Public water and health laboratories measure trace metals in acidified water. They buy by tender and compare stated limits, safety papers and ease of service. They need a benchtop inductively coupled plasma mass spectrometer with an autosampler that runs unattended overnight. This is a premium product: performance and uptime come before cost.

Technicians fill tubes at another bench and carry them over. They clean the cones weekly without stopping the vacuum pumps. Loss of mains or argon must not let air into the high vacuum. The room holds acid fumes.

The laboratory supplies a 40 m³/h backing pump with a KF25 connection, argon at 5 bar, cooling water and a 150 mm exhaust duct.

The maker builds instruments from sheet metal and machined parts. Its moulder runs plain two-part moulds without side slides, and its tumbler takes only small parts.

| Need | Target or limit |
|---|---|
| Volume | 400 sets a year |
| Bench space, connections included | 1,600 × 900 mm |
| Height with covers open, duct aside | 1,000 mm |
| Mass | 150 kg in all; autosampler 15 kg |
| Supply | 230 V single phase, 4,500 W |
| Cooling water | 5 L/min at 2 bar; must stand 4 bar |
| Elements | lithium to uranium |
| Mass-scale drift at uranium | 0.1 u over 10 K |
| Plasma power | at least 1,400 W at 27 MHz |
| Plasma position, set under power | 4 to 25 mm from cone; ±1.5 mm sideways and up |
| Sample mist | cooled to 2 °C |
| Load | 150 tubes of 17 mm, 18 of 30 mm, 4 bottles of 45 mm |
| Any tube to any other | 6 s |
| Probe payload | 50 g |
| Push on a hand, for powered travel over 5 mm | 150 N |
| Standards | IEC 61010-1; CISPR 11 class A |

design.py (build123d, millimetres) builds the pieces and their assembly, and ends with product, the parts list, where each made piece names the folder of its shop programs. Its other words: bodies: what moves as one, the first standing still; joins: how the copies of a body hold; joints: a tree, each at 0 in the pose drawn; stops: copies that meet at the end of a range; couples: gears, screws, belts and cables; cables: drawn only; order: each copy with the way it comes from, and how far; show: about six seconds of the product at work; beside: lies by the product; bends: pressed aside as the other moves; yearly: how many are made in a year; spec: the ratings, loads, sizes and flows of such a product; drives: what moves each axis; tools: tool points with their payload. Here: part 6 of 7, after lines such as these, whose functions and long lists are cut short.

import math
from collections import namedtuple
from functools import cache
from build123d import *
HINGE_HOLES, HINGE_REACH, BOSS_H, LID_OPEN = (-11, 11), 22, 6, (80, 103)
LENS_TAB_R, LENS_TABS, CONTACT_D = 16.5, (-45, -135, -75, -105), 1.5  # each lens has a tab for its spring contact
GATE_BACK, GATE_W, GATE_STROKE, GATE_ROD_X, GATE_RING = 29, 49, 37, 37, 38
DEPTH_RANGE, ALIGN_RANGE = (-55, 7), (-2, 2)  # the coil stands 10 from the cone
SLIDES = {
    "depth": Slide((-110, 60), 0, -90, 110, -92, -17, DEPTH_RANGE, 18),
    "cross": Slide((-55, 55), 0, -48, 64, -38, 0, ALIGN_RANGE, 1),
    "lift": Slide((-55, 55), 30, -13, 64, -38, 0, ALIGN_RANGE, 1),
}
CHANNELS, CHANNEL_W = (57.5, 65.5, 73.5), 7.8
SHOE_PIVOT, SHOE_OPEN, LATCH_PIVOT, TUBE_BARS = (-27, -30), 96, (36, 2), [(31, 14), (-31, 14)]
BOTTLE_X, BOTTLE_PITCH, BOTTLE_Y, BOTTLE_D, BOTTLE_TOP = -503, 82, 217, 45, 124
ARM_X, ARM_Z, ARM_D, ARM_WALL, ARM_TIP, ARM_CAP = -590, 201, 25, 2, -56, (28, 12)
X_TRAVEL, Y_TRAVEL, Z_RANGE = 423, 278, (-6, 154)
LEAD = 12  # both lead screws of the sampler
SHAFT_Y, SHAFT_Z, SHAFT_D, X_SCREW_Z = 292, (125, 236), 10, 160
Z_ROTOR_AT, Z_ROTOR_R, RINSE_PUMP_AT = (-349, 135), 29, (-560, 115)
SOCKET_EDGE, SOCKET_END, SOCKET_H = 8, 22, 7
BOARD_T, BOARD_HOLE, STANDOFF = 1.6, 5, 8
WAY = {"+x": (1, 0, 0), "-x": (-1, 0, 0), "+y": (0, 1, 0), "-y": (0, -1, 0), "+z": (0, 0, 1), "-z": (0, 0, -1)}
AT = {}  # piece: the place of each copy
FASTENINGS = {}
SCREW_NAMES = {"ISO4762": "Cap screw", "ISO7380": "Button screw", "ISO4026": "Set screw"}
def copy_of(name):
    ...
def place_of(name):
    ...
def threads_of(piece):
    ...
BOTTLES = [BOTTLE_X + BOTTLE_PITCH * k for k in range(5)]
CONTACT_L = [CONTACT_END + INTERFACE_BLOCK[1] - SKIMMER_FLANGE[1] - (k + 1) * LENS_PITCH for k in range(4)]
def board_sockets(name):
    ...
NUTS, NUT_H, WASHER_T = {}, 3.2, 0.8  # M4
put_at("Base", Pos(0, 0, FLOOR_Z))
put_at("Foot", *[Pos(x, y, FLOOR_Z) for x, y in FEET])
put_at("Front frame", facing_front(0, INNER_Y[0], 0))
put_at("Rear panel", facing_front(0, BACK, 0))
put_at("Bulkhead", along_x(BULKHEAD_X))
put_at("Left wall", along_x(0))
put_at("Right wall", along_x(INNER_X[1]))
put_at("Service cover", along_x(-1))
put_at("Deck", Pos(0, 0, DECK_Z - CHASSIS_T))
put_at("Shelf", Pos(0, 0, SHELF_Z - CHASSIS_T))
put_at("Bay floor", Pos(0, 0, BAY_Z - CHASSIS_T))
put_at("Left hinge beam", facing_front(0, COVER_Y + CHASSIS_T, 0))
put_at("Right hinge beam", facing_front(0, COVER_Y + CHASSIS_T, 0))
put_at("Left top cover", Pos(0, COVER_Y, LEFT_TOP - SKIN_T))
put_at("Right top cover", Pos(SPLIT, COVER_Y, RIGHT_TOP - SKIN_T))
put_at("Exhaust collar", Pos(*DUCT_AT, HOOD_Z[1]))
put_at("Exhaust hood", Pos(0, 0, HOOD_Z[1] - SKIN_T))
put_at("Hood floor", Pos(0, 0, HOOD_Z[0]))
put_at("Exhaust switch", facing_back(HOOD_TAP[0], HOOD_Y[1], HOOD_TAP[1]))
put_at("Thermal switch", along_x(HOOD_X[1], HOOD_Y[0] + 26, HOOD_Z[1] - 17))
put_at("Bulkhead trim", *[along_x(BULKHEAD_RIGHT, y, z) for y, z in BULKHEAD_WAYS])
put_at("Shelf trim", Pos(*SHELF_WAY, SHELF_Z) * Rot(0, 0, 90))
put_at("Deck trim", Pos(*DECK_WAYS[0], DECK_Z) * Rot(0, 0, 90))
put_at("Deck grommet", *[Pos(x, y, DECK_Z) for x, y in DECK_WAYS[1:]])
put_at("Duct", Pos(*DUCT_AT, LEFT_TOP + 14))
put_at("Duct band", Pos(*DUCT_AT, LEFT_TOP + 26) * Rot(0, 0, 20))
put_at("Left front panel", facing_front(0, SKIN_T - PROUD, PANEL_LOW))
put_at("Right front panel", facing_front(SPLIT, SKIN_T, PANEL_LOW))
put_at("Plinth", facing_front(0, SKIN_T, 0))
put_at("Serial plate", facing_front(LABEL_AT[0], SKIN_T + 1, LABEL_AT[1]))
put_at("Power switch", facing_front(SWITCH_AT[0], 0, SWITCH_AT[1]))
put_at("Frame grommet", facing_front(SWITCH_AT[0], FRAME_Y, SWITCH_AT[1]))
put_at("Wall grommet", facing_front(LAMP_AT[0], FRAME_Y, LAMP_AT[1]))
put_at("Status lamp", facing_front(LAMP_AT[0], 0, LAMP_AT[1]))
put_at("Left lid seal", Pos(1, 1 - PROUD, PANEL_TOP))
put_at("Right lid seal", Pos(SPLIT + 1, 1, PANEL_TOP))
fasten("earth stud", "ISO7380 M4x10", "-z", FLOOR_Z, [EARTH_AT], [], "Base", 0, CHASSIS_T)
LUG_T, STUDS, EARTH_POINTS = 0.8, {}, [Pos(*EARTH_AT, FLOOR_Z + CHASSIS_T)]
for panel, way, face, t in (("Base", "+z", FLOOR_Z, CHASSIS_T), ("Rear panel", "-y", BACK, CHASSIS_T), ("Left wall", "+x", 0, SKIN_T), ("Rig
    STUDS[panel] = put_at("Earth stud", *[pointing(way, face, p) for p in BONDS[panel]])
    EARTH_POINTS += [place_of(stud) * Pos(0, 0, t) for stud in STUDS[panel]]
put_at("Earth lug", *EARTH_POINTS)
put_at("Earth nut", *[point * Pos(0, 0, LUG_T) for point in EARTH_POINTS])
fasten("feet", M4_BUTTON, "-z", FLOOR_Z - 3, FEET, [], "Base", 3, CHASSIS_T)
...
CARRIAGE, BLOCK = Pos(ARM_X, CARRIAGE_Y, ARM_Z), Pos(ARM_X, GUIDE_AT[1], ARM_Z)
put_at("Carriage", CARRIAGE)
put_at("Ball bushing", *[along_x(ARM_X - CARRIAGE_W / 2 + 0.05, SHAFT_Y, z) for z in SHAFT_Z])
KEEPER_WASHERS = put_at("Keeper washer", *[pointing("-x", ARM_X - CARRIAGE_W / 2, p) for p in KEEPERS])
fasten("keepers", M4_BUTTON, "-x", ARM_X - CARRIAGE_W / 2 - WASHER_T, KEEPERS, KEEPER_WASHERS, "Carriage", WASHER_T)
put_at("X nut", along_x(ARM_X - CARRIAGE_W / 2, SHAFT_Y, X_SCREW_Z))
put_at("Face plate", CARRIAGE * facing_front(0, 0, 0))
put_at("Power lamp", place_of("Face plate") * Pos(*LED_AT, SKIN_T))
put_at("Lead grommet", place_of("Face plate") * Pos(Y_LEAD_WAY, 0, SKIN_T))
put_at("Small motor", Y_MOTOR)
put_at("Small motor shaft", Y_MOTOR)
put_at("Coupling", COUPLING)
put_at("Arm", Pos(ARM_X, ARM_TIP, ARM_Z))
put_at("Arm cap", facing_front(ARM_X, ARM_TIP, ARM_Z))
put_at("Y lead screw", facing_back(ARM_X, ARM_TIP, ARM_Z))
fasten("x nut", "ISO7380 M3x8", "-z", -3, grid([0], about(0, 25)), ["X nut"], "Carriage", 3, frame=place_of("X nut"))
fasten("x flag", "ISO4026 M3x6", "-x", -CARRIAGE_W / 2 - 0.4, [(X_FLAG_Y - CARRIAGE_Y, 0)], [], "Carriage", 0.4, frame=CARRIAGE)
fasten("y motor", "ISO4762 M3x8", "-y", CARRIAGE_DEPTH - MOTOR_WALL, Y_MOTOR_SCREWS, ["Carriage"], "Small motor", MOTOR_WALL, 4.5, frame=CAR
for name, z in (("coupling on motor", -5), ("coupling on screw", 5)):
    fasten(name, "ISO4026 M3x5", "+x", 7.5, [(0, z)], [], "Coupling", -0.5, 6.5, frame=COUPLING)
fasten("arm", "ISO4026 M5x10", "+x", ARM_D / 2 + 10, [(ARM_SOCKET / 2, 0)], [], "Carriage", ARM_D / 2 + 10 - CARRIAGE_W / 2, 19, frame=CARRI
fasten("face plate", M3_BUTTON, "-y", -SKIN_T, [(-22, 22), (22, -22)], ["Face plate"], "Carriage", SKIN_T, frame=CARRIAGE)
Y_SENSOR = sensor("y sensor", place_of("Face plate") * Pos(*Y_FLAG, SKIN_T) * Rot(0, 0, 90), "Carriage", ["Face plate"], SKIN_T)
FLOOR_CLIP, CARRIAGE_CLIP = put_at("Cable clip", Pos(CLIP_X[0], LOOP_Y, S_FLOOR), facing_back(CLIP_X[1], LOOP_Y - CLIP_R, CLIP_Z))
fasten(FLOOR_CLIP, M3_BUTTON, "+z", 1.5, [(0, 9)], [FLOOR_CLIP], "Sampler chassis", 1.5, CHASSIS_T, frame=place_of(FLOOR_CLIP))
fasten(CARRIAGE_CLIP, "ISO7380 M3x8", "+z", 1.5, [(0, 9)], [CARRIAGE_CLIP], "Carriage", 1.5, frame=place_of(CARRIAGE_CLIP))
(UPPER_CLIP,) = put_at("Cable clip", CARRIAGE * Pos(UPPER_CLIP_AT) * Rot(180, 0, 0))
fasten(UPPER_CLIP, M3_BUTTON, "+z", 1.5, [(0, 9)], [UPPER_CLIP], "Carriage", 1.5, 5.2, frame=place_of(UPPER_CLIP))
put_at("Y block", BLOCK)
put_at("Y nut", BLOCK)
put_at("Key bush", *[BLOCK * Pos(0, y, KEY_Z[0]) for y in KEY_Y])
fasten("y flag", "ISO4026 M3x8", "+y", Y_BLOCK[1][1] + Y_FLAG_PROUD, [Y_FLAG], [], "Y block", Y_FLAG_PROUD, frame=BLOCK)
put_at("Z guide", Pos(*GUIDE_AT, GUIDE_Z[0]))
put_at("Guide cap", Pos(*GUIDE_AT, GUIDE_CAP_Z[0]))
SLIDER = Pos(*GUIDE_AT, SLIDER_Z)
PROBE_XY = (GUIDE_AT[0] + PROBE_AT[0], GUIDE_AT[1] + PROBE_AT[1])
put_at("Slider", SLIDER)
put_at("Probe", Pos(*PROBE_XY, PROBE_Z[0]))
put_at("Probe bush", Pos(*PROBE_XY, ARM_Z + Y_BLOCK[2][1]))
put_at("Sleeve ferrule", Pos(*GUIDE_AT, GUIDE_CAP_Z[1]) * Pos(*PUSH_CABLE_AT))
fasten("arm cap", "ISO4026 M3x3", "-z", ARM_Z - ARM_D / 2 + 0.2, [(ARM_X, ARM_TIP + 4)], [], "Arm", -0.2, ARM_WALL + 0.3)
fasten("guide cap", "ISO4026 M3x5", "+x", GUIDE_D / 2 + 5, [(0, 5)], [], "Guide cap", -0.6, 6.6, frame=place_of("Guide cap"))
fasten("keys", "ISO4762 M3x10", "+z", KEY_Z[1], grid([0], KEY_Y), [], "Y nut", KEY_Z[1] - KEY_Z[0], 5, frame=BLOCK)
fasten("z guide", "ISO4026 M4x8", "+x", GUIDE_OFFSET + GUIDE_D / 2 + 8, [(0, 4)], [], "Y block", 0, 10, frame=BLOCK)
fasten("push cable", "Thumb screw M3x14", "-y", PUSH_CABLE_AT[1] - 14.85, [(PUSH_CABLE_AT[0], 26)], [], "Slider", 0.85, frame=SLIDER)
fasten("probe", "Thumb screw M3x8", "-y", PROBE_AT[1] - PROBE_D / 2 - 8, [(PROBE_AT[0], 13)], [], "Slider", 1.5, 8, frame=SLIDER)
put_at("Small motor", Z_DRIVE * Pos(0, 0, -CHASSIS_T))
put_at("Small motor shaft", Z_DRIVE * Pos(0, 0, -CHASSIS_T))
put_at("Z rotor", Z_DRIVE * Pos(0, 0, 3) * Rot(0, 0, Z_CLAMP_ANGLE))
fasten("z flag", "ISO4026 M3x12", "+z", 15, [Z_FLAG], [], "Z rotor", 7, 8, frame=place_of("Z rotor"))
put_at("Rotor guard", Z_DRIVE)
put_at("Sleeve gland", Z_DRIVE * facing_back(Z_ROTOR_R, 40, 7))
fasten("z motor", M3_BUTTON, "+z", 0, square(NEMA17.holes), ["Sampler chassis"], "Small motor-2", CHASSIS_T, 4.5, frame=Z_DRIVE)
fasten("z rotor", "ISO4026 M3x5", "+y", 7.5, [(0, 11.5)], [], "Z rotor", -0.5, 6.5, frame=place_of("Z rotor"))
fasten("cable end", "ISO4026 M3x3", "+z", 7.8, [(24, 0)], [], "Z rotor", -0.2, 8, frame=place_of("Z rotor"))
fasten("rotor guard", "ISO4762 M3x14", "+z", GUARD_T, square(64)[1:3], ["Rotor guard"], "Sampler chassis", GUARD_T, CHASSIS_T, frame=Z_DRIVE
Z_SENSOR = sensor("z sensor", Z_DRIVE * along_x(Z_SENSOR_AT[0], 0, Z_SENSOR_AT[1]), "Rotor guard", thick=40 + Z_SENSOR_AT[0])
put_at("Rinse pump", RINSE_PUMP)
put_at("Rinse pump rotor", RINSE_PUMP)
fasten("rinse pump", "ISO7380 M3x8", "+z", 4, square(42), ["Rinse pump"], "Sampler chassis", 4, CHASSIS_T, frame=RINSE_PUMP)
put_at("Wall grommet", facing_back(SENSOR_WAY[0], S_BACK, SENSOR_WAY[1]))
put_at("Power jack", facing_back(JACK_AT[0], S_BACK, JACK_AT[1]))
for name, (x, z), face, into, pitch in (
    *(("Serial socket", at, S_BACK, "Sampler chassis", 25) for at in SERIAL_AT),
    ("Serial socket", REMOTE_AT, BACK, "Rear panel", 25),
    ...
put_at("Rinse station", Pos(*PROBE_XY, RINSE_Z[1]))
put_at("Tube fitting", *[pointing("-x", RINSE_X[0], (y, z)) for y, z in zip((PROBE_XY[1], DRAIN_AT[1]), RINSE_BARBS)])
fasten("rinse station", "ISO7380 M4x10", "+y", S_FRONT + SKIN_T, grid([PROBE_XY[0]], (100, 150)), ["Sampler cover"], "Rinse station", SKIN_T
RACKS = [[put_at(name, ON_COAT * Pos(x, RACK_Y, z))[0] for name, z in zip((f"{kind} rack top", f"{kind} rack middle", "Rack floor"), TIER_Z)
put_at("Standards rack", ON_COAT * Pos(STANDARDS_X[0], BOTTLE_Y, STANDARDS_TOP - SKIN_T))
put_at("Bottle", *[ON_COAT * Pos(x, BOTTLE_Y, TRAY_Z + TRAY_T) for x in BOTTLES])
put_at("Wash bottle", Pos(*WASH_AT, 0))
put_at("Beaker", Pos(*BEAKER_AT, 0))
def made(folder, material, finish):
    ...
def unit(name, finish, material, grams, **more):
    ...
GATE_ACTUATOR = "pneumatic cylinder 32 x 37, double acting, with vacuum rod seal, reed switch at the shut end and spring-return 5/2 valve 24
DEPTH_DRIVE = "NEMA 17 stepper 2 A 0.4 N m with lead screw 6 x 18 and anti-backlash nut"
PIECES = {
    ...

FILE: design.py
    "Duct band": unit("worm-drive hose clip 140 to 160", "stainless steel", "stainless steel", 45),
    "Left front panel": made("left_front_panel", "steel DC01", "#dcdddc paint"),
    "Right front panel": made("right_front_panel", "steel DC01", "#dcdddc paint"),
    "Plinth": made("plinth", "steel DC01", "#dcdddc paint"),
    "Serial plate": made("serial_plate", "aluminium 5052-H32", "aluminium"),
    "Power switch": unit("snap-in rocker switch with lamp, 24 V 2 A", "#8d9286 plastic", "PA6", 6),
    "Frame grommet": unit("rubber grommet 10 x 6 for a wall of 4", "black rubber", "rubber", 1),
    "Wall grommet": unit("rubber grommet 10 x 6 for a wall of 2", "black rubber", "rubber", 1),

    "Status lamp": unit("snap-in LED lamp, amber, 24 V 0.3 W", "#ffc860 plastic", "PC", 2),
    "Left lid seal": made("left_lid_seal", "rubber EPDM", "black rubber"),
    "Right lid seal": made("right_lid_seal", "rubber EPDM", "black rubber"),
    "Earth stud": {"bought": "STUD M4x12"},
    "Earth lug": unit("ring terminal M4 with biting teeth", "silver", "copper", 0.4),
    "Earth nut": {"bought": "ISO4032 M4"},
    "Lid switch": unit("magnetic safety switch 24 V 0.4 A", "black plastic", "PA6", 8),
    "Left lid": made("left_lid", "ABS V0", "#dcdddc plastic"),
    "Finger cup": made("finger_cup", "ABS", "black plastic"),
    "Long magnet": {"bought": "MAGNET 6x15"},
    "Hinge leaf": unit("torque hinge 2.5 N m", "stainless steel", "stainless steel", 28),
    "Hinge base": unit("torque hinge 2.5 N m", "stainless steel", "stainless steel", 32),
    "Insert": {"bought": "INSERT M4x6"},
    "Right lid": made("right_lid", "ABS V0", "#dcdddc plastic"),
    "Magnet": {"bought": "MAGNET 6x3"},
    "Window": made("window", "acrylic", "#101012 plastic"),  # a dark grade that stops ultraviolet
    "Lid liner": made("lid_liner", "aluminium 5052-H32", "aluminium"),
    "Interface": made("interface", "copper", "nickel"),
    "Sampling cone": unit("ICP-MS sampling cone, nickel tip on a copper base, orifice 1.0", "nickel", "copper", 115),
    "Cone ring": made("cone_ring", "brass C360", "brass"),
    "Skimmer cone": unit("ICP-MS skimmer cone, solid nickel, orifice 0.4", "nickel", "nickel", 24),
    "Skimmer base": made("skimmer_base", "stainless steel 304", "stainless steel"),
    "Cone gasket": unit("graphite gasket 66 x 55 x 0.5", "dark grey", "graphite", 1),
    "Skimmer O-ring": {"bought": "ORING 50.4x2"},
    "Interface O-ring": {"bought": "ORING 59x3"},
    "Lens carrier": made("lens_carrier", "stainless steel 304", "stainless steel"),
    **{copy[:-2]: unit(f"spring contact pin {CONTACT_D} x {length:g}, 1 N", "gold", "brass", round(length / 80, 2)) for copy, length in zip(CONTACTS, CONTACT_L)},
    "Lens spacer": made("lens_spacer", "PTFE", "white plastic"),
    "Extraction lens": made("extraction_lens", "stainless steel 304", "stainless steel"),
    "Omega bias lens": made("omega_bias_lens", "stainless steel 304", "stainless steel"),
    "Omega lens": made("omega_lens", "stainless steel 304", "stainless steel"),
    "Omega tube": made("omega_tube", "stainless steel 304", "stainless steel"),
    "Contact ring": unit("clip-on RF finger strip, beryllium copper, 285 long", "silver", "phosphor bronze", 5, flexible=True),
    "Bonded seal": unit("bonded seal washer 3.6 x 7.5 x 1, stainless with FKM lip", "stainless steel", "stainless steel", 0.2),
    "Water nipple": unit("hose nipple M8 for 6 mm hose, with seal ring and ferrule", "brass", "brass", 7),
    "Plug": {"bought": "ISO4026 M8x6 A4"},
    "Vacuum nipple": unit("solder nipple for 25 mm hose, bore 22, with hose clip", "copper", "copper", 45),
    "Interface valve": unit("solenoid vacuum angle valve DN25, normally closed, 24 V 12 W, with hose stubs and clips", "aluminium", "aluminium", 800),
    "Vacuum valve": unit("solenoid vacuum angle valve DN16, normally closed, 24 V 8 W, with hose stubs", "aluminium", "aluminium", 650),
    "Chamber": made("chamber", "aluminium 6061-T6", "aluminium"),
    "Chamber lid": made("chamber_lid", "aluminium 6061-T6", "aluminium"),
    "Lens pocket O-ring": unit("O-ring 106 x 2.5, FKM", "black rubber", "rubber FKM", 3),
    "Lid O-ring": unit("O-ring 305 x 2.5, FKM", "black rubber", "rubber FKM", 9),
    "Turbo pump": unit("split-flow turbomolecular pump with drive, 24 V 200 W", "aluminium", "aluminium", 11000),
    "Cell port O-ring": {"bought": "ORING 65x3"},
    "Filter port O-ring": {"bought": "ORING 99x3"},
    "Gate guide": made("gate_guide", "PTFE", "white plastic"),
    "Gate": made("gate", "aluminium 6061-T6", "aluminium"),
    "Gate O-ring": unit("O-ring 37 x 2.5, FKM", "black rubber", "rubber FKM", 1),
    "Gate cylinder": unit(GATE_ACTUATOR, "aluminium", "aluminium", 380),
    "Gate rod": unit(GATE_ACTUATOR, "stainless steel", "stainless steel", 70),
    "Rod O-ring": unit("O-ring 18 x 2.5, FKM", "black rubber", "rubber FKM", 0.6),
    "Focus tube": made("focus_tube", "stainless steel 304", "stainless steel"),
    "Focus post": made("focus_post", "PTFE", "white plastic"),
    "Feedthrough": unit("vacuum feedthrough, 6 pins, 5 kV, with O-ring flange", "stainless steel", "stainless steel", 75),
    "RF feedthrough": unit("ceramic RF vacuum feedthrough, 1 pin, 12 kV, with O-ring flange", "white plastic", "ceramic", 90),
    "Detector amplifier": unit("pulse amplifier and discriminator for negative pulses from 1 mV, 100 MHz, TTL out, with electrometer 0 to 5 V, 24 V 3 W", "aluminium", "aluminium", 110),
    "Penning gauge": unit("cold-cathode vacuum gauge 24 V 2 W, with O-ring flange", "dark grey paint", "stainless steel", 300),
    "Gas fitting": unit("compression fitting M5 for 3 mm tube, with FKM face seal", "stainless steel", "stainless steel", 2.5),
    "Cell can": made("cell_can", "stainless steel 304", "stainless steel"),
    "Cell end": made("cell_end", "PTFE", "white plastic"),
    "Cell lens": made("cell_lens", "stainless steel 304", "stainless steel"),
    "Cell grommet": unit("FKM grommet 7 x 3 for a wall of 2.5", "black rubber", "rubber FKM", 1),
    "Octopole rod": made("octopole_rod", "stainless steel 304", "stainless steel"),
    "Quadrupole shroud": made("quadrupole_shroud", "stainless steel 304", "stainless steel"),
    "Lens insulator": made("lens_insulator", "PTFE", "white plastic"),
    "Entrance lens": made("entrance_lens", "stainless steel 304", "stainless steel"),
    "Quadrupole ring": unit("alumina quadrupole ring for 12 mm rods, ground to 2 microns", "white plastic", "ceramic", 55),
    "Quadrupole rod": made("quadrupole_rod", "stainless steel 304", "stainless steel"),
    "Cradle": made("cradle", "aluminium 6061-T6", "aluminium"),
    "Cradle cap": made("cradle_cap", "aluminium 6061-T6", "aluminium"),
    "Deflector base": made("deflector_base", "PTFE", "#d9c9a3 plastic"),
    "Deflector rod": made("deflector_rod", "stainless steel 304", "stainless steel"),
    "Deflector shield": made("deflector_shield", "stainless steel 304", "stainless steel"),
    "Multiplier": unit("discrete-dynode electron multiplier, pulse and analogue", "stainless steel", "stainless steel", 150),
    "Stage base": made("stage_base", "aluminium 6061-T6", "aluminium"),
    "Upright": made("upright", "aluminium 6061-T6", "aluminium"),
    "Depth table": made("depth_table", "aluminium 6061-T6", "aluminium"),
    "Long rail": unit("miniature ball guide MGW15H", "steel", "stainless steel", 490),
    "Guide block": unit("miniature ball guide MGW15H", "steel", "stainless steel", 215),
    "Motor mount": made("motor_mount", "aluminium 6061-T6", "aluminium"),
    "Stage motor": unit("NEMA 17 stepper 2 A 0.4 N m with lead screw Tr6x1 and nut", "black paint", "steel", 270),
    "Depth motor": unit(DEPTH_DRIVE, "black paint", "steel", 270),
    "Long stage screw": unit(DEPTH_DRIVE, "stainless steel", "stainless steel", 30),
    "Depth nut": unit(DEPTH_DRIVE, "black plastic", "acetal", 2),
    "Stage nut": unit("NEMA 17 stepper 2 A 0.4 N m with lead screw Tr6x1 and nut", "brass", "bronze", 10),
    "Nut mount": made("nut_mount", "aluminium 6061-T6", "aluminium"),
    "Stop pin": {"bought": "ISO2338 8x30"},
    "Home sensor": unit("reflective optical sensor 5 V 20 mA", "black plastic", "PC", 2),
    "Cross table": made("cross_table", "aluminium 6061-T6", "aluminium"),
    "Short rail": unit("miniature ball guide MGW15H", "steel", "stainless steel", 315),
    "Short stage screw": unit("NEMA 17 stepper 2 A 0.4 N m with lead screw Tr6x1 and nut", "stainless steel", "stainless steel", 20),
    "Lift plate": made("lift_plate", "aluminium 6061-T6", "aluminium"),
    "Platform": made("platform", "aluminium 6061-T6", "aluminium"),
    "Torch box": made("torch_box", "aluminium 5052-H32", "aluminium"),
    "Box grommet": unit("silicone grommet 14 x 10 for a wall of 1.5", "white rubber", "silicone", 1),
    "Torch box cover": made("torch_box_cover", "stainless steel 304", "stainless steel"),
    "Matching cover": made("matching_cover", "stainless steel 304", "stainless steel"),
    "Coax socket": unit("flanged coaxial socket, type N, 50 ohm", "nickel", "brass", 28),
    "Return strip": unit("RF finger strip, beryllium copper, 46 long, 11 high", "silver", "phosphor bronze", 2.5, flexible=True),
    "Torch stand": made("torch_stand", "aluminium 6061-T6", "aluminium"),
    "Stand dowel": {"bought": "ISO2338 3x16"},
    "Spring plunger M6x14": unit("spring plunger M6x14, stainless ball, 15 N", "stainless steel", "stainless steel", 2),
    "Thumb screw M4x30": unit("knurled thumb screw M4x30", "stainless steel", "stainless steel", 10),
    "Cover switch": unit("plunger safety switch in a die-cast case, positive break, 24 V 1 A", "zinc steel", "zinc", 12),
    "Torch clamp": made("torch_clamp", "aluminium 6061-T6", "aluminium"),
    "Torch": unit("quartz plasma torch, 2.5 mm injector", "clear", "glass", 35),
    "Shield": unit("platinum shield plate, slit, with earthing tab", "silver", "platinum", 2, flexible=True),
    "Bonnet": unit("quartz bonnet", "clear", "glass", 5),
    "Work coil": made("work_coil", "copper", "copper"),
    "Coil insulator": made("coil_insulator", "PTFE", "white plastic"),
    "Coil union": unit("compression union M8 for 3 mm tube", "brass", "brass", 14),
    "Capacitor": unit("vacuum capacitor 560 pF 5 kV", "copper", "copper", 450),
    "Series capacitor": unit("ceramic RF capacitor 120 pF 15 kV 35 A, on a stand-off", "white plastic", "ceramic", 70),
    "Catch": unit("toggle catch clip", "stainless steel", "stainless steel", 20),
    "Bar post": made("bar_post", "aluminium 6061-T6", "aluminium"),
    "Slide bar": made("slide_bar", "aluminium 6061-T6", "black anodised"),
    "Cooler block": made("cooler_block", "aluminium 6061-T6", "aluminium"),
    "Cooler jacket": made("cooler_jacket", "acetal (POM)", "#f2f2f0 plastic"),
    "Cooler foam": made("cooler_foam", "foam", "black foam"),
    "Cooler lid": made("cooler_lid", "acetal (POM)", "#f2f2f0 plastic"),
    "Spray chamber": unit("quartz double-pass spray chamber", "clear", "glass", 80),
    "Thermal pad": unit("soft silicone gap pad 1.3 x 58 x 123, 3 W/m K, self-adhesive", "grey rubber", "silicone", 20),
    "Heat sink": made("heat_sink", "brass C360", "black paint"),
    "Cooler arm": made("cooler_arm", "aluminium 6061-T6", "black anodised"),
    "End cap": made("end_cap", "PP", "white plastic"),
    "Nebulizer": unit("concentric glass nebulizer, 6 mm, with connectors", "white plastic", "glass", 7),
    "Cap O-ring": {"bought": "ORING 35.5x1.5"},
    "Nebulizer O-ring": {"bought": "ORING 5.8x1.5"},
    "Thermistor": unit("NTC thermistor probe 3 x 15, 10 kohm", "stainless steel", "stainless steel", 1),
    "Peltier module": unit("Peltier module 40 x 40, edge sealed, 24 V 3 A", "white plastic", "ceramic", 22),
    "Tube fitting": unit("tube fitting M5, PFA", "white plastic", "PTFE", 1),
    "Connecting tube": unit("quartz connecting tube with gas port", "clear", "glass", 14),
    "Joint clip": unit("ball joint clip 12", "stainless steel", "stainless steel", 10),
    "Gas elbow": unit("bulkhead elbow M8 for 3 mm tube", "nickel", "brass", 14),
    "Elbow nut": {"bought": "ISO4035 M8"},
    "Pump housing": made("pump_housing", "aluminium 6061-T6", "black anodised"),
    "Pump grommet": unit("rubber grommet 9 x 5 for a wall of 1.5", "black rubber", "rubber", 0.3),
    "Hose grommet": unit("rubber grommet 40 x 36 for a wall of 1.5", "black rubber", "rubber", 3),
    "Large motor": unit("NEMA 23 stepper 2 A 0.6 N m", "black paint", "steel", 450),
    "Large motor shaft": unit("NEMA 23 stepper 2 A 0.6 N m", "steel", "steel", 24),
    "Pump back plate": made("pump_back_plate", "aluminium 6061-T6", "black anodised"),
    "Pump rotor": made("pump_rotor", "stainless steel 304", "stainless steel"),
    "Pump front plate": made("pump_front_plate", "aluminium 6061-T6", "black anodised"),
    "Pump hub": made("pump_hub", "stainless steel 304", "stainless steel"),
    "Bearing outer ring": {"bought": "BEARING 688"},
    "Bearing inner ring": {"bought": "BEARING 688"},
    "Roller": made("roller", "acetal (POM)", "black plastic"),
    "Roller pin": {"bought": "ISO2338 3x28"},
    "Shoe post": made("shoe_post", "stainless steel 304", "stainless steel"),
    "Tube bar": made("tube_bar", "stainless steel 304", "stainless steel"),
    "Latch pin": {"bought": "ISO2338 4x36"},
    "Shoe spacer": made("shoe_spacer", "acetal (POM)", "black plastic"),
    "Latch spacer": made("latch_spacer", "acetal (POM)", "black plastic"),
    "Shoe": made("shoe", "acetal (POM)", "black plastic"),
    "Latch stem": made("latch_stem", "stainless steel 304", "stainless steel"),
    "Latch washer": {"bought": "ISO7089 M3"},
    "Latch spring": made("latch_spring", "stainless steel 304", "stainless steel"),
    "Latch nut": made("latch_nut", "brass C360", "nickel"),
    "RF generator": unit("solid-state RF generator 27 MHz, 500 to 1600 W, 230 V, water cooled, with flow switch, thermal trip and spark igniter", "aluminium", "aluminium", 11000),
    "Power supply": unit("power supply 230 V to 24 V 25 A, fused", "zinc steel", "steel", 1900),
    "Fuse block": unit("fuse block, five ways, 32 V: 10, 7.5, 7.5, 5 and 1 A", "black plastic", "PA6", 120),
    "Contactor": unit("three-pole safety contactor 24 V 12 A DC, coil 24 V 3 W", "grey plastic", "PA6", 280),
    "Multiplier supply": unit("potted high-voltage supply, two outputs to 3 kV 1 mA on SHV sockets, set by 0 to 5 V, 24 V 6 W", "aluminium", "aluminium", 260),
    "Quadrupole driver": unit("quadrupole and octopole RF/DC supply, 3 MHz, 24 V 120 W", "aluminium", "aluminium", 2800),
    "Fan": unit("fan 120 x 38, 24 V 7 W", "black plastic", "PBT", 300),
    "Hex nut": {"bought": "ISO4032 M4"},
    "Mains gland": unit("flanged cable gland for 14 mm cord", "black plastic", "PA6", 30),
    "Breaker": unit("two-pole circuit breaker 250 V 30 A", "black plastic", "PA6", 130),
    "Lan socket": unit("panel socket RJ45", "black plastic", "PA6", 10),
    "Foreline port": unit("bulkhead tee KF25, with stubs and clips for 25 and 15 mm hose", "aluminium", "aluminium", 220),
    "Pirani gauge": unit("Pirani vacuum gauge 24 V 1 W", "dark grey paint", "stainless steel", 120),
    "Gas manifold": made("gas_manifold", "aluminium 6061-T6", "aluminium"),
    "Argon nipple": unit("compression fitting M12x1.5 for 6 mm tube, with FKM face seal", "stainless steel", "stainless steel", 20),
    "Argon switch": unit("pressure switch M5, opens under 4 bar, 24 V 2 A, with FKM face seal", "stainless steel", "stainless steel", 35),
    "Gas selector": unit("3/2 solenoid valve for 3 mm tube, 24 V 2 W", "stainless steel", "stainless steel", 110),
    "Reservoir": unit("gas reservoir 0.1 L, 16 bar, with inlet check valve and fittings for 3 mm tube", "stainless steel", "stainless steel", 230),
    "Flow controller": unit("mass-flow controller 24 V 3 W, with O-ring base", "stainless steel", "stainless steel", 380),
    "Water manifold": made("water_manifold", "brass C360", "brass"),
    "Flow switch": unit("flow switch M8 for 6 mm hose, closes over 0.4 L/min, 24 V 0.5 A, with seal ring and ferrule", "brass", "brass", 50),
    "Control board": made("control_board", "FR4", "green plastic"),
    "Standoff": {"bought": "STANDOFF M3x8"},
    "Lens board": made("lens_board", "FR4", "green plastic"),
    "Motor board": made("motor_board", "FR4", "green plastic"),
    "Sampler pan": made("sampler_pan", "aluminium 5052-H32", "#eeebdf paint"),
    "Sampler foot": {"bought": "FOOT 25x14"},
    "Tray": made("tray", "PP", "#f1efe6 plastic"),
    "Sampler chassis": made("sampler_chassis", "aluminium 5052-H32", "black paint"),
    "Sampler cover": made("sampler_cover", "aluminium 5052-H32", "#eeebdf paint"),
    "Riser": made("riser", "aluminium 6063-T6", "black anodised"),
    "Left end plate": made("left_end_plate", "aluminium 6061-T6", "black anodised"),
    "Right end plate": made("right_end_plate", "aluminium 6061-T6", "black anodised"),
    "Guide shaft": unit("hardened shaft 10 h6 x 507", "steel", "stainless steel", 312),
    "X lead screw": unit("lead screw 10 x 12 with anti-backlash nut", "blackened steel", "stainless steel", 290),
    "Pulley": unit("timing pulley GT2, 30 teeth, bore 8", "aluminium", "aluminium", 9),
    "Belt": unit("toothed belt GT2 220 x 6", "black rubber", "rubber", 3),
    "Carriage": made("carriage", "aluminium 6061-T6", "black anodised"),
    "Ball bushing": unit("stainless linear ball bushing LM10LUU", "steel", "stainless steel", 60),
    "Keeper washer": {"bought": "ISO7089 M4"},
    "X nut": unit("lead screw 10 x 12 with anti-backlash nut", "black plastic", "acetal", 6),
    "Face plate": made("face_plate", "aluminium 5052-H32", "#eeebdf paint"),
    "Power lamp": unit("snap-in LED lamp, green, 5 V 10 mA", "#b8e070 plastic", "PC", 1),
    "Lead grommet": unit("rubber grommet 6 x 2 for a wall of 1.5", "#eeebdf plastic", "rubber", 0.2),
    "Small motor": unit("NEMA 17 stepper 2 A 0.4 N m", "black paint", "steel", 275),
    "Small motor shaft": unit("NEMA 17 stepper 2 A 0.4 N m", "steel", "steel", 8),
    "Coupling": made("coupling", "aluminium 6061-T6", "aluminium"),
    "Arm": made("arm", "aluminium 6061-T6", "#eeebdf paint"),
    "Arm cap": made("arm_cap", "acetal (POM)", "#eeebdf plastic"),
    "Y lead screw": unit("lead screw 6.35 x 12 with anti-backlash nut", "blackened steel", "stainless steel", 78),
    "Cable clip": unit("P-clip for a 7 mm bundle", "black plastic", "PA6", 1),
    "Y block": made("y_block", "acetal (POM)", "#eeebdf plastic"),
    "Y nut": unit("lead screw 6.35 x 12 with anti-backlash nut", "black plastic", "acetal", 9),
    "Key bush": made("key_bush", "acetal (POM)", "#eeebdf plastic"),
    "Z guide": made("z_guide", "stainless steel 304", "stainless steel"),
    "Guide cap": made("guide_cap", "acetal (POM)", "#eeebdf plastic"),
    "Slider": made("slider", "acetal (POM)", "#eeebdf plastic"),
    "Probe": unit("carbon-fibre sample probe, bore 0.8", "black plastic", "carbon fibre", 3),
    "Probe bush": made("probe_bush", "PTFE", "white plastic"),
    "Sleeve ferrule": unit("threaded crimp ferrule M5 for 3 mm sleeve, holds 50 N", "stainless steel", "stainless steel", 0.7),
    "Sleeve gland": unit("compression fitting M5 for 3 mm tube, bored through, holds 50 N", "nickel", "brass", 3),
    "Z rotor": made("z_rotor", "aluminium 6061-T6", "aluminium"),
    "Rotor guard": made("rotor_guard", "acetal (POM)", "black plastic"),
    "Rinse pump": unit("gear motor 24 V 4 W with two-channel peristaltic head", "black plastic", "PA6", 170),
    "Rinse pump rotor": unit("gear motor 24 V 4 W with two-channel peristaltic head", "white plastic", "acetal", 20),
    "Power jack": {"bought": "JACK 5.5x2.1"},
    "Sampler switch": unit("flanged rocker switch 24 V 6 A", "black plastic", "PA6", 6),
    "Serial socket": unit("panel socket D-sub 9", "zinc steel", "steel", 8),
    "Rinse station": made("rinse_station", "PPSU", "#d6c49a plastic"),
    "Fine rack top": made("fine_rack_top", "PP", "#f1ede0 plastic"),
    "Fine rack middle": made("fine_rack_middle", "PP", "#f1ede0 plastic"),
    "Rack floor": made("rack_floor", "PP", "#f1ede0 plastic"),
    "Coarse rack top": made("coarse_rack_top", "PP", "#f1ede0 plastic"),
    "Coarse rack middle": made("coarse_rack_middle", "PP", "#f1ede0 plastic"),
    "Standards rack": made("standards_rack", "aluminium 5052-H32", "#eeebdf paint"),
    "Bottle": unit("narrow-neck bottle 125 mL", "#f4f2f0 plastic", "HDPE", 16, prop=True),
    "Wash bottle": unit("wash bottle 500 mL", "#e6e6e4 plastic", "LDPE", 55, prop=True),
    "Beaker": unit("glass beaker 600 mL", "clear", "glass", 170, prop=True),
}

for name in AT.keys() - PIECES.keys():
    kind, _, size = name.rpartition(" ")
    standard = {v: k for k, v in SCREW_NAMES.items()}.get(kind)
    PIECES[name] = {"bought": f"{standard} {size} A2"} if standard else unit(f"knurled thumb screw {size}", "#eeebdf plastic", "PA6", 1)
PIECES = {name: PIECES[name] for name in AT}
for name, piece in PIECES.items():
    if name not in ("Insert", "Standoff", "Hex nut") and threads_of(name):
        piece["threads"] = threads_of(name)


# ---------------------------------------------------------------- what moves as one
def every(*names):
    """The copies named; a piece's name stands for all of its copies."""
    return [copy for name in names for copy in ([f"{name}-{k + 1}" for k in range(len(AT[name]))] if name in AT else [name])]


def numbered(piece, *numbers):
    return [f"{piece}-{k}" for k in numbers]


def body(*names):
    """The copies named, with the screws that go into them."""
    parts = every(*names)
    return parts + [screw for f in FASTENINGS.values() if f.into in parts for screw in f.copies]


def xyz(point):
    return [round(v, 3) + 0 for v in (point.position if isinstance(point, Location) else point)]


def z_of(place):
    return xyz(Plane(place).z_dir)


def lid_parts(k):
    hinges, inserts = (2 * k - 1, 2 * k), range(4 * k - 3, 4 * k + 1)
    return [f"Finger cup-{k}", copy_of(LID_MAGNETS[k - 1]), *numbered("Hinge leaf", *hinges), *numbered("Insert", *inserts)]


DEPTH, CROSS, LIFT = STAGE_AXES.values()
rides = lambda axis: (axis.table, axis.block, axis.lug, axis.nut)
carries = lambda axis: (axis.rail, axis.mount, axis.motor, axis.pin, axis.sensor)
TORCH_BOX = ("Platform", "Torch box", "Box grommet", "Torch box cover", "Catch", "Matching cover", "Coax socket", "Return strip", "Capacitor", "Coil insulator", "Coil union", "Work coil", "Torch stand", "Torch clamp", "Torch", "Shield", "Bonnet", "Stand dowel", "Cover switch", "Series capacitor")
SPRAY = ("Bar post", "Slide bar", "Cooler arm", "Heat sink", "Peltier module", "Cooler jacket", "Cooler foam", "Cooler block", "Cooler lid", "Thermistor", "Thermal pad", "Spray chamber", "End cap", "Cap O-ring", "Nebulizer O-ring", "Nebulizer", "Connecting tube", "Joint clip")
SPRAY_FITTINGS = ("Water nipple-3", "Water nipple-4", "Plug-2", "Tube fitting-1")
LATCH = ("Latch stem", "Latch washer", "Latch spring", "Latch nut")
BODIES = {
    "frame": [],
    "left lid": body("Left lid", "Window", "Lid liner", *LINER_INSERTS, *lid_parts(1)),
    "right lid": body("Right lid", *lid_parts(2)),
    "depth table": body(*rides(DEPTH), *carries(CROSS)),
    "cross table": body(*rides(CROSS), "Upright", *carries(LIFT)),
    "torch": body(*rides(LIFT), *TORCH_BOX, *SPRAY, *SPRAY_FITTINGS),  # with its clips and thumb screw undone, the cooler also slides off its bar by hand
    **{f"{name} screw": [axis.screw] for name, axis in STAGE_AXES.items()},
    "gate": body("Gate", "Gate O-ring", "Gate rod"),
    "pump rotor": body("Pump rotor", "Large motor shaft-1", "Bearing inner ring-1", "Roller", "Roller pin"),  # each roller also turns on its pin
    **{f"shoe {k}": [f"Shoe-{k}"] for k in (1, 2, 3)},
    **{f"latch {k}": [f"{name}-{k}" for name in LATCH] for k in (1, 2, 3)},  # the washer also gives against its spring
    "x screw": body("X lead screw", "Pulley-1", "Bearing inner ring-2", "Bearing inner ring-3"),
    "x rotor": body("Large motor shaft-2", "Pulley-2"),
    "carriage": body("Carriage", "Ball bushing", "Keeper washer", "X nut", "Face plate", "Power lamp", "Lead grommet", Y_SENSOR, CARRIAGE_CLIP, UPPER_CLIP, "Small motor-1", "Arm", "Arm cap"),
    "y screw": body("Y lead screw", "Coupling", "Small motor shaft-1"),
    "y block": body("Y block", "Y nut", "Key bush", "Probe bush", "Z guide", "Guide cap", "Sleeve ferrule"),
    "probe": body("Slider", "Probe"),
    "z rotor": body("Z rotor", "Small motor shaft-2"),
    "rinse rotor": body("Rinse pump rotor"),
}


def joint(name, kind, on, moves, at, axis, **more):
    return {"name": name, "type": kind, "on": on, "moves": moves, "at": xyz(at), "axis": xyz(WAY.get(axis, axis)), **more}


def spindle(name, on, copy):
    return joint(name, "hinge", on, name, place_of(copy), tuple(z_of(place_of(copy))))


JOINTS = [
    joint("x", "slide", "frame", "carriage", (ARM_X, SHAFT_Y, SHAFT_Z[1]), "+x", range=[0, X_TRAVEL]),
    joint("y", "slide", "carriage", "y block", BLOCK, "-y", range=[0, Y_TRAVEL]),
    joint("z", "slide", "y block", "probe", SLIDER, "-z", range=list(Z_RANGE), after={"x": BOTTLES[0] - PROBE_XY[0], "y": PROBE_XY[1] - BOTTLE_Y}),
    spindle("x screw", "frame", "X lead screw"),
    spindle("x rotor", "frame", "Large motor shaft-2"),
    spindle("y screw", "carriage", "Y lead screw"),
    spindle("z rotor", "frame", "Z rotor"),
    spindle("rinse rotor", "frame", "Rinse pump rotor"),
    joint("torch depth", "slide", "frame", "depth table", STAGE["depth"], "+x", range=list(DEPTH_RANGE)),
    joint("torch across", "slide", "depth table", "cross table", STAGE["cross"], "-y", range=list(ALIGN_RANGE)),
    joint("torch up", "slide", "cross table", "torch", STAGE["lift"], "+z", range=list(ALIGN_RANGE)),
    *[spindle(f"{name} screw", on, axis.screw) for (name, axis), on in zip(STAGE_AXES.items(), ("frame", "depth table", "cross table"))],
    joint("gate", "slide", "frame", "gate", place_of("Gate rod"), "-y", range=[0, GATE_STROKE]),
    spindle("pump rotor", "frame", "Pump rotor"),
    # Shut, a shoe is held by its latch, whose sprung washer has snapped over the fork's tip; open, both hang free
    *[joint(f"shoe {k}", "hinge", "frame", f"shoe {k}", on_pump(z, SHOE_PIVOT), "-x", range=[-158, SHOE_OPEN + 2], holds_by="hand", after={f"latch {k}": 60}) for k, z in enumerate(CHANNELS, 1)],
    *[joint(f"latch {k}", "hinge", "frame", f"latch {k}", on_pump(z, LATCH_PIVOT), "-x", range=[-46, 177], holds_by="hand") for k, z in enumerate(CHANNELS, 1)],
    *[joint(name, "hinge", "frame", name, place_of(f"Hinge leaf-{k}"), "-x", range=[0, end], holds_by=[f"Hinge leaf-{k}", f"Hinge base-{k}"]) for name, k, end in zip(("left lid", "right lid"), (1, 3), LID_OPEN)],
]
STAGE_JOINTS = dict(zip(STAGE_AXES, ("torch depth", "torch across", "torch up")))
STOPS = [{"joint": STAGE_JOINTS[name], "at": end, "between": [axis.table, axis.pin]} for name, axis in STAGE_AXES.items() for end in SLIDES[name].range]
COUPLES = [
    {"follows": "x screw", "drive": "x", "ratio": -360 / LEAD, "between": ["X lead screw-1", "X nut-1"], "unit": True},
    {"follows": "x rotor", "drive": "x screw", "between": ["Pulley-2", "Pulley-1"], "belt": "Belt-1"},
    {"follows": "y screw", "drive": "y", "ratio": 360 / LEAD, "between": ["Y lead screw-1", "Y nut-1"], "unit": True},
    {"follows": "z rotor", "drive": "z", "ratio": math.degrees(1 / Z_ROTOR_R), "cable": True},
    *[{"follows": f"{name} screw", "drive": STAGE_JOINTS[name], "ratio": -360 / SLIDES[name].lead, "between": [axis.screw, axis.nut], "unit": True} for name, axis in STAGE_AXES.items()],
]


def drive(name, by, rated, peak, speed):
    return {"joint": name, "by": every(*by), "rated": rated, "peak": peak, "speed": speed, "brake": False}


DRIVES = [
    drive("x", ("Large motor-2", "Large motor shaft-2"), 24, 72, 200),  # at 40% of the motor's current
    drive("y", ("Small motor-1", "Small motor shaft-1"), 24, 72, 200),  # at 60%
    drive("z", ("Small motor-2", "Small motor shaft-2"), 8, 13, 120),
    drive("rinse rotor", ("Rinse pump", "Rinse pump rotor"), 0.2, 0.3, 360),
    drive("torch depth", (DEPTH.motor, DEPTH.screw), 40, 110, 5),
    *[drive(name, (axis.motor, axis.screw), 300, 600, 5) for name, axis in (("torch across", CROSS), ("torch up", LIFT))],
    drive("gate", ("Gate cylinder", "Gate rod"), 300, 360, 50),
    drive("pump rotor", ("Large motor-1", "Large motor shaft-1"), 0.45, 0.6, 180),
]


def joined(how, first, second):
    """Each copy of the first with its own copy of the second, or with the only one."""
    a, b = every(*[first] if isinstance(first, str) else first), every(*[second] if isinstance(second, str) else second)
    return [[copy, b[k * len(b) // len(a)], how] for k, copy in enumerate(a)]


LIDS = ("Left lid", "Right lid")
JOINS = [
    *joined("weld", "Exhaust collar", "Left top cover"),
    *joined("press", "Duct", "Exhaust collar"),  # pushed on, and squeezed there by the band
    *joined("clamp", "Duct band", "Duct"),
    *joined("glue", "Serial plate", "Plinth"),
    *joined("snap", "Power switch", "Plinth"),
    *joined("snap", "Status lamp", "Right front panel"),
    *joined("glue", ("Left lid seal", "Right lid seal"), ("Left front panel", "Right front panel")),
    *joined("glue", "Window", "Left lid"),
    *joined("glue", "Finger cup", LIDS),
    *joined("glue", LID_MAGNETS, "Finger cup"),
    *joined("press", numbered("Insert", *range(1, 9)), LIDS),  # knurled and set with heat
    *joined("press", LINER_INSERTS, "Left lid"),
    *[[post, copy_of(carrier), "press"] for carrier, posts in [*STANDOFFS.items(), *STUDS.items()] for post in posts],
    *joined("weld", "Extraction lens", "Lens carrier"),
    *joined("weld", "Omega tube", "Omega lens"),
    *joined("press", "Focus tube", "Focus post"),
    *joined("solder", "Vacuum nipple", "Interface"),
    *joined("snap", "Contact ring", "Bulkhead"),
    *joined("press", CONTACTS, "Gate guide"),
    *joined("press", "Cell lens", "Cell end"),
    *[join for end in every("Cell end") for join in joined("press", "Octopole rod", end)],
    *joined("press", "Lens insulator", "Quadrupole shroud"),
    *[[axis.pin, axis.fixed, "press"] for axis in STAGE_AXES.values()],
    *joined("press", "Stand dowel", "Platform"),
    *joined("snap", "Bulkhead trim", "Bulkhead"),
    *joined("snap", "Shelf trim", "Shelf"),
    *joined("snap", ("Deck trim", "Deck grommet"), "Deck"),
    *joined("press", "Entrance lens", "Lens insulator"),
    *joined("press", "Deflector rod", "Deflector base"),
    *joined("crimp", "Coil union", "Work coil"),
    *joined("clamp", "Shield", "Torch"),  # the slit foil springs onto the torch
    *joined("snap", ("Frame grommet", "Box grommet-1"), ("Base", "Torch box")),
    *joined("snap", ("Pump grommet", "Hose grommet"), "Left wall"),
    *joined("snap", MATCH_GROMMETS, "Matching cover"),
    *joined("snap", "Cell grommet", "Cell can"),
    *joined("snap", "Wall grommet", ("Front frame", "Sampler chassis")),
    *[["Torch box cover-1", support, "rests"] for support in every("Torch box", "Platform")],
    *joined("press", ("Cap O-ring", "Nebulizer O-ring"), "End cap"),
    *joined("press", ("Cap O-ring", "Nebulizer O-ring"), ("Spray chamber", "Nebulizer")),
    *joined("glue", "Thermistor", "Cooler block"),
    *joined("glue", "Thermal pad-1", "Cooler block"),
    *joined("clamp", "Joint clip", ("Spray chamber", "Torch")),
    *joined("clamp", "Joint clip", "Connecting tube"),
    *joined("press", "Pump hub", "Pump front plate"),
    *joined("press", "Bearing outer ring", ("Pump hub", "Left end plate", "Right end plate")),
    *joined("press", "Bearing inner ring", ("Pump rotor", "X lead screw", "X lead screw")),  # a light push fit against a shoulder
    *joined("press", "Roller pin", "Pump rotor"),
    *joined("press", "Latch pin", "Pump back plate"),
    *joined("glue", "Sampler foot", "Sampler pan"),  # self-adhesive
    *joined("press", "Probe bush", "Y block"),
    *joined("snap", ("Power lamp", "Lead grommet"), "Face plate"),
    *joined("press", "Arm cap", "Arm"),
    *joined("press", "Guide cap", "Z guide"),
    *joined("rests", "Tray", "Sampler pan"),
    *[join for top, middle, floor in RACKS for join in ([top, middle, "weld"], [middle, floor, "weld"])],
    *joined("rests", ("Rack floor", "Standards rack", "Bottle"), "Tray"),
]


# ---------------------------------------------------------------- order of assembly
Put = namedtuple("Put", "copies move")


def put(names, way="+z", travel=150, frame=Location(), **more):
    names = [names] if isinstance(names, str) else names
    heading = (Location((0, 0, 0), frame.orientation) * Pos(WAY[way])).position
    return [{"put": every(*names), "from": xyz(heading), "travel": travel, **more}]


def lead(names, *path):
    """By several straight moves, given from the place outward."""
    return [{"put": every(*[names] if isinstance(names, str) else names), "path": [list(move) for move in path]}]


def each(names, way="+z", travel=30):
    """One step a copy, along that copy's own axis."""
    return [step for copy in every(*[names] if isinstance(names, str) else names) for step in put(copy, way, travel, place_of(copy))]


WAYS_OUT = {"chamber": [(0, 0, -200), (600, 0, 0)], "turbo pump": [(0, 0, -200), (600, 0, 0)], "beams": [(20, 0, 0), (0, 60, 0), (0, 0, 100)], "bay floor right": [(-400, 0, 0)], "series capacitor": [(0, 0, 150)]}
WAYS_OUT["bulkhead foot"] = [(0, 0, 20), (80, 0, 0), (0, 0, 600)]
WAYS_OUT |= {base: [(0, 40, 0), (0, 0, 100)] for base in every("Hinge base")}


def screws(*names):
    straight = lambda f: [{"put": f.copies, "from": z_of(f.places[0]), "travel": f.length + f.sink + 6}]
    return [step for name in names for f in [FASTENINGS[name]] for step in (lead(f.copies, *WAYS_OUT[name]) if name in WAYS_OUT else straight(f))]


GROUPS = {}


def with_screws(*runs):
    """The steps in turn, each followed by the screws that join what now stands together."""
    steps, there = [], set()
    for step in (step for run in runs for step in run):
        steps.append(step)
        there |= {copy for name in step.get("put", []) for copy in GROUPS.get(name, [name])}
        for name, f in FASTENINGS.items():
            if f.through and f.copies[0] not in there and there >= {*f.through, f.into}:
                steps += screws(name)
                there |= set(f.copies)
    return steps, there


def group(name, *runs):
    steps, GROUPS["@" + name] = with_screws(*runs)
    return [{"group": name, "steps": steps}]


def stage_slide(name):
    axis, frame = STAGE_AXES[name], STAGE[name]
    return [
        *put([axis.rail, axis.pin], frame=frame),
        *put(axis.block, "+x", 140, frame),
        *put(axis.sensor, frame=frame),
        *group(f"{name} table", put(axis.table), screws(f"{name} flag")),
        *put([f"@{name} table"], frame=frame),
        *put(axis.lug, "-y", frame=frame),
        *group(f"{name} drive", put(axis.mount), put([axis.motor, axis.screw], "-x", 140, frame), put(axis.nut, "+x", 140, frame)),
        *put([f"@{name} drive"], "-x", 200, frame),
    ]


def lid_group(k, *more):
    parts = lid_parts(k)
    hinges = [step for n in (2 * k - 1, 2 * k) for step in lead([f"Hinge leaf-{n}", f"Hinge base-{n}"], (0, 0, -20), (0, 100, 0))]
    return group(f"lid {k}", put(LIDS[k - 1]), *more, put(parts[0], "+y", 40), put(parts[1], "+y", 20), put(parts[4:], "-z", 20), hinges)


def panel_group(name, panel, *more):
    return group(name, put(panel), *more)


def bolts(*names):
    return [step for name in names for step in screws(name) + put(NUTS[name], "-z", 45, FASTENINGS[name].places[0])]


def bonds(panel, *numbers):
    return each(STUDS[panel], "-z", 16) + each([*numbered("Earth lug", *numbers), *numbered("Earth nut", *numbers)], travel=16)


CABINET = [
    *put("Base"),
    *put("Foot", "-z", 30),
    *screws("feet", "earth stud"),
    *bonds("Base", 1, 2, 3),
    *put(["RF generator", "Power supply", "Fuse block", "Contactor"]),
    *panel_group("bulkhead", "Bulkhead", put(["Bulkhead trim", INTERFACE_VALVE], "+x", 20)),
    *put(["@bulkhead"]),
    *panel_group(
        "deck",
        "Deck",
        put([*STANDOFFS["Deck"], BACKING_VALVE], "-z", 20),
        put(["Deck trim", "Deck grommet"], travel=20),
        put(["Control board", "Lens board", "Motor board-1"]),
        screws("Control board-1", "Lens board-1", "Motor board-1"),
        put(["Quadrupole driver", "Multiplier supply", "Reservoir"]),
    ),
    *put(["@deck"], "+x", 600),
]
ANALYSER = [
    *group(
        "skimmer",
        put("Skimmer base"),
        put("Skimmer O-ring", "+x", 30),
        *[group(f"extraction {k}", put(f"Lens carrier-{k}"), put(f"Extraction lens-{k}", "+x", 30)) for k in (1, 2)],
        group("omega", put("Omega lens"), put("Omega tube", "+x", 30)),
        *[put(pair, "+x", 30) + put([plate], "+x", 30) for pair, plate in zip(SPACERS, ("@extraction 1", "@extraction 2", PLATES[2], "@omega"))],
        put(SPACERS[-1], "+x", 30),
    ),
    *group(
        "cell",
        put("Cell can"),
        *[group(f"cell end {k}", put(f"Cell end-{k}"), each(f"Cell lens-{k}", "-z")) for k in (1, 2)],
        group("octopole", put(["@cell end 1"]), put("Octopole rod", "+x", 30), put(["@cell end 2"], "+x", 30)),
        put(["@octopole"], "+x", 110),
        screws(*every("Cell end")),
        put("Cell grommet", "+y", 10),
    ),
    *group(
        "mass filter",
        put("Quadrupole shroud"),
        group("rods", put("Quadrupole ring"), put("Quadrupole rod", "+x", 200)),
        put(["@rods"], "+x", 200),
        screws("shroud"),
        put("Lens insulator", "-x", 30),
        put("Entrance lens", "-x", 30),
    ),
    *group("deflector", put("Deflector base"), put("Deflector rod"), each("Deflector shield")),
    *group(
        "vacuum",
        put("Chamber"),
        group("focus", put("Focus post"), put("Focus tube", "-x", 40)),
        lead(["@focus"], (24, 0, 0), (0, 0, 150)),
        put("Cradle"),
        put(["@cell"]),
        lead(["@mass filter"], (12, 0, 0), (0, 0, 150)),
        put("Cradle cap"),
        put(["@deflector"]),
        put("Multiplier"),
        put("Gate guide"),
        put(CONTACTS, "-x", 60),
        group("gate", put("Gate"), put("Gate O-ring", "+x", 20)),
        put(["@gate"]),
        put("Rod O-ring", "+y", 20),
        put(["Gate cylinder", "Gate rod"], "+y", 100),
        each(["Feedthrough", "RF feedthrough", "Penning gauge", "Gas fitting-1"]),
        put(["Lens pocket O-ring", "Lid O-ring"]),
        put("Chamber lid"),
        put("Detector amplifier"),
        put("Interface O-ring", "-x", 20),
        group("interface", put("Interface"), each(["Water nipple-1", "Water nipple-2", "Plug-1", "Vacuum nipple", INTERFACE_CUT_OUT])),
        put(["@interface"], "-x", 60),
        put(["@skimmer"], "-x", 100),
        *[put(name, "-x", 60) for name in ("Bonded seal", "Skimmer cone", "Cone gasket", "Sampling cone", "Cone ring")],
    ),
    *lead(["@vacuum"], (30, 0, 0), (0, 0, 300)),
    *put("Contact ring", "-x", 40),
    *group("turbo", put("Turbo pump"), put(["Cell port O-ring", "Filter port O-ring"])),
    *lead(["@turbo"], (0, 0, -40), (0, -400, 0)),
]
PLASMA = [
    *group(
        "torch box",
        put("Platform"),
        put("Stand dowel", travel=30),
        group("coil box", put("Torch box"), put("Box grommet-1", "+y", 10), put("Cover switch", "-y", 30), group("coil feed", put("Coil insulator"), put("Coil union", "+y", 50)), put(["@coil feed"], "+y", 40), put("Work coil", "-y")),
        put(["@coil box"]),
        put("Torch stand"),
        put("Return strip", "-z", 30),
        group("torch", put("Torch"), put("Shield", "+x", 70), put("Bonnet", "+x", 40)),
        lead(["@torch"], (-20, 0, 0), (0, 0, 120)),
        put("Torch clamp"),
        screws("plunger"),
        put(["Capacitor", "Series capacitor"]),
        put("Bar post"),
        put("Slide bar"),
    ),
    *group("lift", put("Upright"), stage_slide("lift")),
    *group(
        "stage",
        put("Shelf"),
        put("Shelf trim", travel=20),
        put("Stage base"),
        stage_slide("depth"),
        stage_slide("cross"),
        lead(["@lift"], (0, -10, 0), (0, 0, 300)),
        put(["@torch box"]),
        panel_group("matching cover", "Matching cover", put([*MATCH_GROMMETS, "Coax socket"], "+y", 30)),
        put(["@matching cover"]),
        group("gas box", put("Gas manifold"), each(["Argon nipple", "Gas fitting-2", "Argon switch"])),
        put(["@gas box"]),
        put("Gas selector"),
        *[put(name) for name in every("Flow controller")],
    ),
    *put(["@stage"], "-x", 400),
]
PUMP_HEAD_STEPS = [
    *put("Pump housing"),
    *put(["Large motor-1", "Large motor shaft-1"], "+x", 80),
    *put("Pump back plate", "-x", 40),
    *group("rotor", put("Pump rotor"), screws("pump rotor"), *[put(name, "+x", 20, place_of(name) * Rot(0, 0, 18 + 36 * k)) for k, name in enumerate(every("Roller"))], put("Roller pin", "-x", 40)),
    *put(["@rotor"], "-x", 60),
    *put([*POST_COPIES, "Latch pin"], "-x", 50),
    *put(["Shoe spacer-1", "Latch spacer-1"], "-x", 50),
    *[step for k in (1, 2, 3) for step in group(f"latch {k}", *[put(f"{name}-{k}", "-z", 30) for name in LATCH]) + put([f"@latch {k}"], "-x", 50) + put(f"Shoe-{k}", "-x", 50)],
    *put(["Shoe spacer-2", "Latch spacer-2"], "-x", 50),
    *group("pump front", put("Pump front plate"), put("Pump hub", "-x", 30), put(["Bearing outer ring-1", "Bearing inner ring-1"], "+x", 20)),
    *put(["@pump front"], "-x", 40),
]
COVERS = [
    *panel_group(
        "rear",
        "Rear panel",
        bonds("Rear panel", 4),
        put(["Fan", "Foreline port"], "-y"),
        bolts(*every("Fan"), "foreline port"),
        put(["Mains gland", "Breaker", "Lan socket", "Serial socket-3", "Gas elbow-4"], "+y"),
        put("Elbow nut-4", "-y", 30),
        each("Pirani gauge"),
        group("water", put("Water manifold"), each([*numbered("Water nipple", *range(5, 10)), "Flow switch", "Plug-3", "Plug-4"])),
        put(["@water"], "-y"),
    ),
    *put(["@rear"], "+y", 200),
    *panel_group("front", "Front frame", put("Bay floor", "+y"), put("Wall grommet-1", "-y", 10)),
    *put(["@front"], "-y", 300),
    *put("Frame grommet", "-y", 10),
    *panel_group("hood", "Left hinge beam", put("Exhaust hood", "-z", 60), each(["Exhaust switch", "Thermal switch-1"]), put("Hood floor", "-z", 60)),
    *put(["@hood"]),
    *put("Right hinge beam"),
    *group("pump", PUMP_HEAD_STEPS),
    *panel_group("left wall", "Left wall", bonds("Left wall", 5), screws("spare screws"), put(["Pump grommet", "Hose grommet"], "-x", 10), put(["@pump"], "-x"), put(["Service cover", *numbered("Gas elbow", 1, 2, 3)], "-x", 30), put(numbered("Elbow nut", 1, 2, 3), "+x", 30)),
    *put(["@left wall"], "-x"),
    *panel_group("right wall", "Right wall", bonds("Right wall", 6)),
    *put(["@right wall"], "+x"),
    *panel_group("plinth", "Plinth", put("Serial plate", "+y", 10), put("Power switch", "-y", 30), screws("pegs")),
    *put(["@plinth"], "-y"),
    *lead("Left front panel", (0, 0, 8), (0, -150, 0)),
    *panel_group("right panel", "Right front panel", put("Status lamp", "-y", 30)),
    *lead(["@right panel"], (0, 0, 8), (0, -150, 0)),
    *put(["Lid switch", "Left lid seal", "Right lid seal"], travel=200),
]
SPRAY_STEPS = [
    *group(
        "cooler",
        put("Heat sink"),
        each(SPRAY_FITTINGS[:3]),
        *[put(name, frame=COOLER) for name in ("Cooler jacket", "Peltier module", "Cooler foam", "Cooler block", "Cooler arm", "Thermal pad-1", "Spray chamber", "Thermal pad-2", "Cooler lid")],
        each("Thermistor"),
        group("end cap", put("End cap"), each("Cap O-ring", "-z", 12), each("Nebulizer O-ring", travel=12)),
        put(["@end cap"], travel=60, frame=END_CAP),
        each(["Nebulizer", "Tube fitting-1"], travel=60),
    ),
    *put(["@cooler"], "-x"),
    *screws("cooler lock"),
    *put("Connecting tube"),
    *put("Joint clip"),
    *put("Torch box cover"),
    *screws("cover corner"),
    *lead("Catch", (0, -20, 0), (0, 0, 150)),
]
TOPS = [
    *lid_group(1, put("Window", "-y", 40), put(LINER_INSERTS, "-z", 20), put("Lid liner", "-z")),
    *lid_group(2),
    *put(["@lid 1"], travel=200),
    *put(["@lid 2"], travel=200),
    *panel_group("chimney", "Left top cover", put("Exhaust collar")),
    *put(["@chimney"]),
    *put("Right top cover"),
    *group("duct", put("Duct"), put("Duct band", "-z", 40)),
    *put(["@duct"]),
]
SAMPLER = [
    *group(
        "y drive",
        put("Carriage"),
        screws("x flag"),
        put("Ball bushing", "-x", 70),
        put("Keeper washer", "-x", 10),
        put("X nut", "-x", 40),
        put(CARRIAGE_CLIP, "+y", 60),
        put(UPPER_CLIP, "-z", 20),
        put(["Small motor-1", "Small motor shaft-1"], "+y", 50),
        put("Coupling", "-y", 70),
        screws("coupling on motor"),
        panel_group("face", "Face plate", put(["Power lamp", "Lead grommet"], "-y", 20)),
        put(["@face"], "-y", 30),
        put(Y_SENSOR, "-y", 30),
        put("Y lead screw", "-y", 100),
        screws("coupling on screw"),
        put("Arm", "-y", 400),
        screws("arm"),
    ),
    *group(
        "x drive",
        put("Left end plate"),
        put(["Bearing outer ring-2", "Bearing inner ring-2"], "+x", 20),
        put(X_SENSOR, "+x", 20),
        screws("x stop"),
        put(["Guide shaft", "X lead screw"], "+x", 40),
        screws("Left end plate shafts"),
        put(["@y drive"], "+x", 560),
        group("right end", put("Right end plate"), put(["Bearing outer ring-3", "Bearing inner ring-3"], "-x", 20), put(["Large motor-2", "Large motor shaft-2"], "-x", 50), bolts("x motor")),
        put(["@right end"], "+x", 100),
        screws("Right end plate shafts"),
        put("Pulley", "+x", 30),
        screws(*every("Pulley")),
        [{"put": every("Belt"), "in_place": "wound"}],  # looped over the flanges with the motor slid in
    ),
    *group(
        "sampler",
        put("Sampler pan"),
        put("Sampler foot", "-z", 30),
        put("Riser"),
        panel_group(
            "chassis",
            "Sampler chassis",
            put(STANDOFFS["Sampler chassis"], "+y", 20),
            lead("Motor board-2", (0, -30, 0), (0, 0, 250)),
            screws("Motor board-2"),
            put(FLOOR_CLIP, travel=200),
            put(["Small motor-2", "Small motor shaft-2"], "-y"),
            put("Z rotor", "+y", 40),
            screws("z rotor", "cable end", "z flag"),
            group("guard", put("Rotor guard"), each([Z_SENSOR, "Sleeve gland"], travel=20)),
            put(["@guard"], "+y", 40),
            put("Wall grommet-2", "+y", 10),
            put(["Power jack", "Sampler switch", *numbered("Serial socket", 1, 2)], "+y", 40),
            put(["Rinse pump", "Rinse pump rotor"], "+y", 60),
        ),
        put(["@chassis"]),
        put(["@x drive"], travel=250),
        panel_group("sampler cover", "Sampler cover", group("rinse", put("Rinse station"), each(numbered("Tube fitting", 2, 3))), put(["@rinse"], "-y", 30)),
        lead("Tray", (0, 0, 16), (0, -400, 0)),
        put(["@sampler cover"], "-y", 400),
        put("Y nut", "-y", 340),
        group("y block", put("Y block"), screws("y flag"), put("Probe bush", travel=45)),
        put(["@y block"], "-y", 340),
        put("Key bush", travel=20),
        screws("keys"),
        put("Arm cap", "-y", 30),
        screws("arm cap"),
        put("Z guide", travel=60),
        screws("z guide"),
        put("Slider", travel=80),
        put("Guide cap", travel=30),
        screws("guide cap"),
        put("Sleeve ferrule", travel=15),
        put("Probe", travel=260),
        screws("probe", "push cable"),
        lead("Standards rack", (0, 0, 30), (0, -400, 0)),
        lead("Bottle", (0, 0, 70), (0, -400, 0)),
        *[group(f"rack {k}", *map(put, tiers[::-1])) + lead([f"@rack {k}"], (0, 0, 30), (0, -400, 0)) for k, tiers in enumerate(RACKS, 1)],
    ),
    *put(["@sampler"], "-x", 300),
    *lead(["Wash bottle", "Beaker"], (0, 0, 10), (0, -400, 0)),
]
ORDER, _ = with_screws(CABINET, ANALYSER, PLASMA, COVERS, SPRAY_STEPS, TOPS, SAMPLER)


# ---------------------------------------------------------------- cables, hoses and tubes
Way = namedtuple("Way", "point heading")


def way(heading, *point):
    """A point that is passed in a given direction."""
    return Way(Vector(*point), Vector(WAY.get(heading, heading)))


def mouth(frame, *point, heading="+z"):
    """A point in a piece's own coordinates, where a lead leaves it."""
    start = (frame * Pos(*point)).position
    return Way(start, (frame * Pos(Vector(*point) + Vector(WAY[heading]))).position - start)


def into(end):
    return Way(end.point, -end.heading)


def socket(board, label):
    return mouth(place_of(board), *board_sockets(copy_of(board).rpartition("-")[0])[label], BOARD_T + SOCKET_H)


def cable(d, finish, *route):
    """A body's name holds for the points after it; a plain point takes its direction from its neighbours."""
    owner, stops = "frame", []
    for item in route:
        if isinstance(item, str):
            owner = item
        else:
            stops.append((owner, item if isinstance(item, Way) else Way(Vector(item), None)))
    points = [stop.point for _, stop in stops]
    legs = [Vector(), *((b - a).normalized() for a, b in zip(points, points[1:])), Vector()]
    headings = [legs[k] + legs[k + 1] if stop.heading is None else stop.heading for k, (_, stop) in enumerate(stops)]
    return {"d": d, "finish": finish, "through": [[owner, xyz(stop.point), xyz(heading.normalized())] for (owner, stop), heading in zip(stops, headings)]}


BLACK, GREY, BLUE, WHITE, EARTH = "black rubber", "grey rubber", "#2a56a8 plastic", "white plastic", "#7fa82a plastic"
control, lens, motors, sampler = (lambda label, board=board: socket(board, label) for board in ("Control board", "Lens board", "Motor board-1", "Motor board-2"))
tip = lambda copy, z, at=(0, 0): mouth(place_of(copy), *at, z)
tail = lambda copy, z, at=(0, 0): mouth(place_of(copy), *at, z, heading="-z")
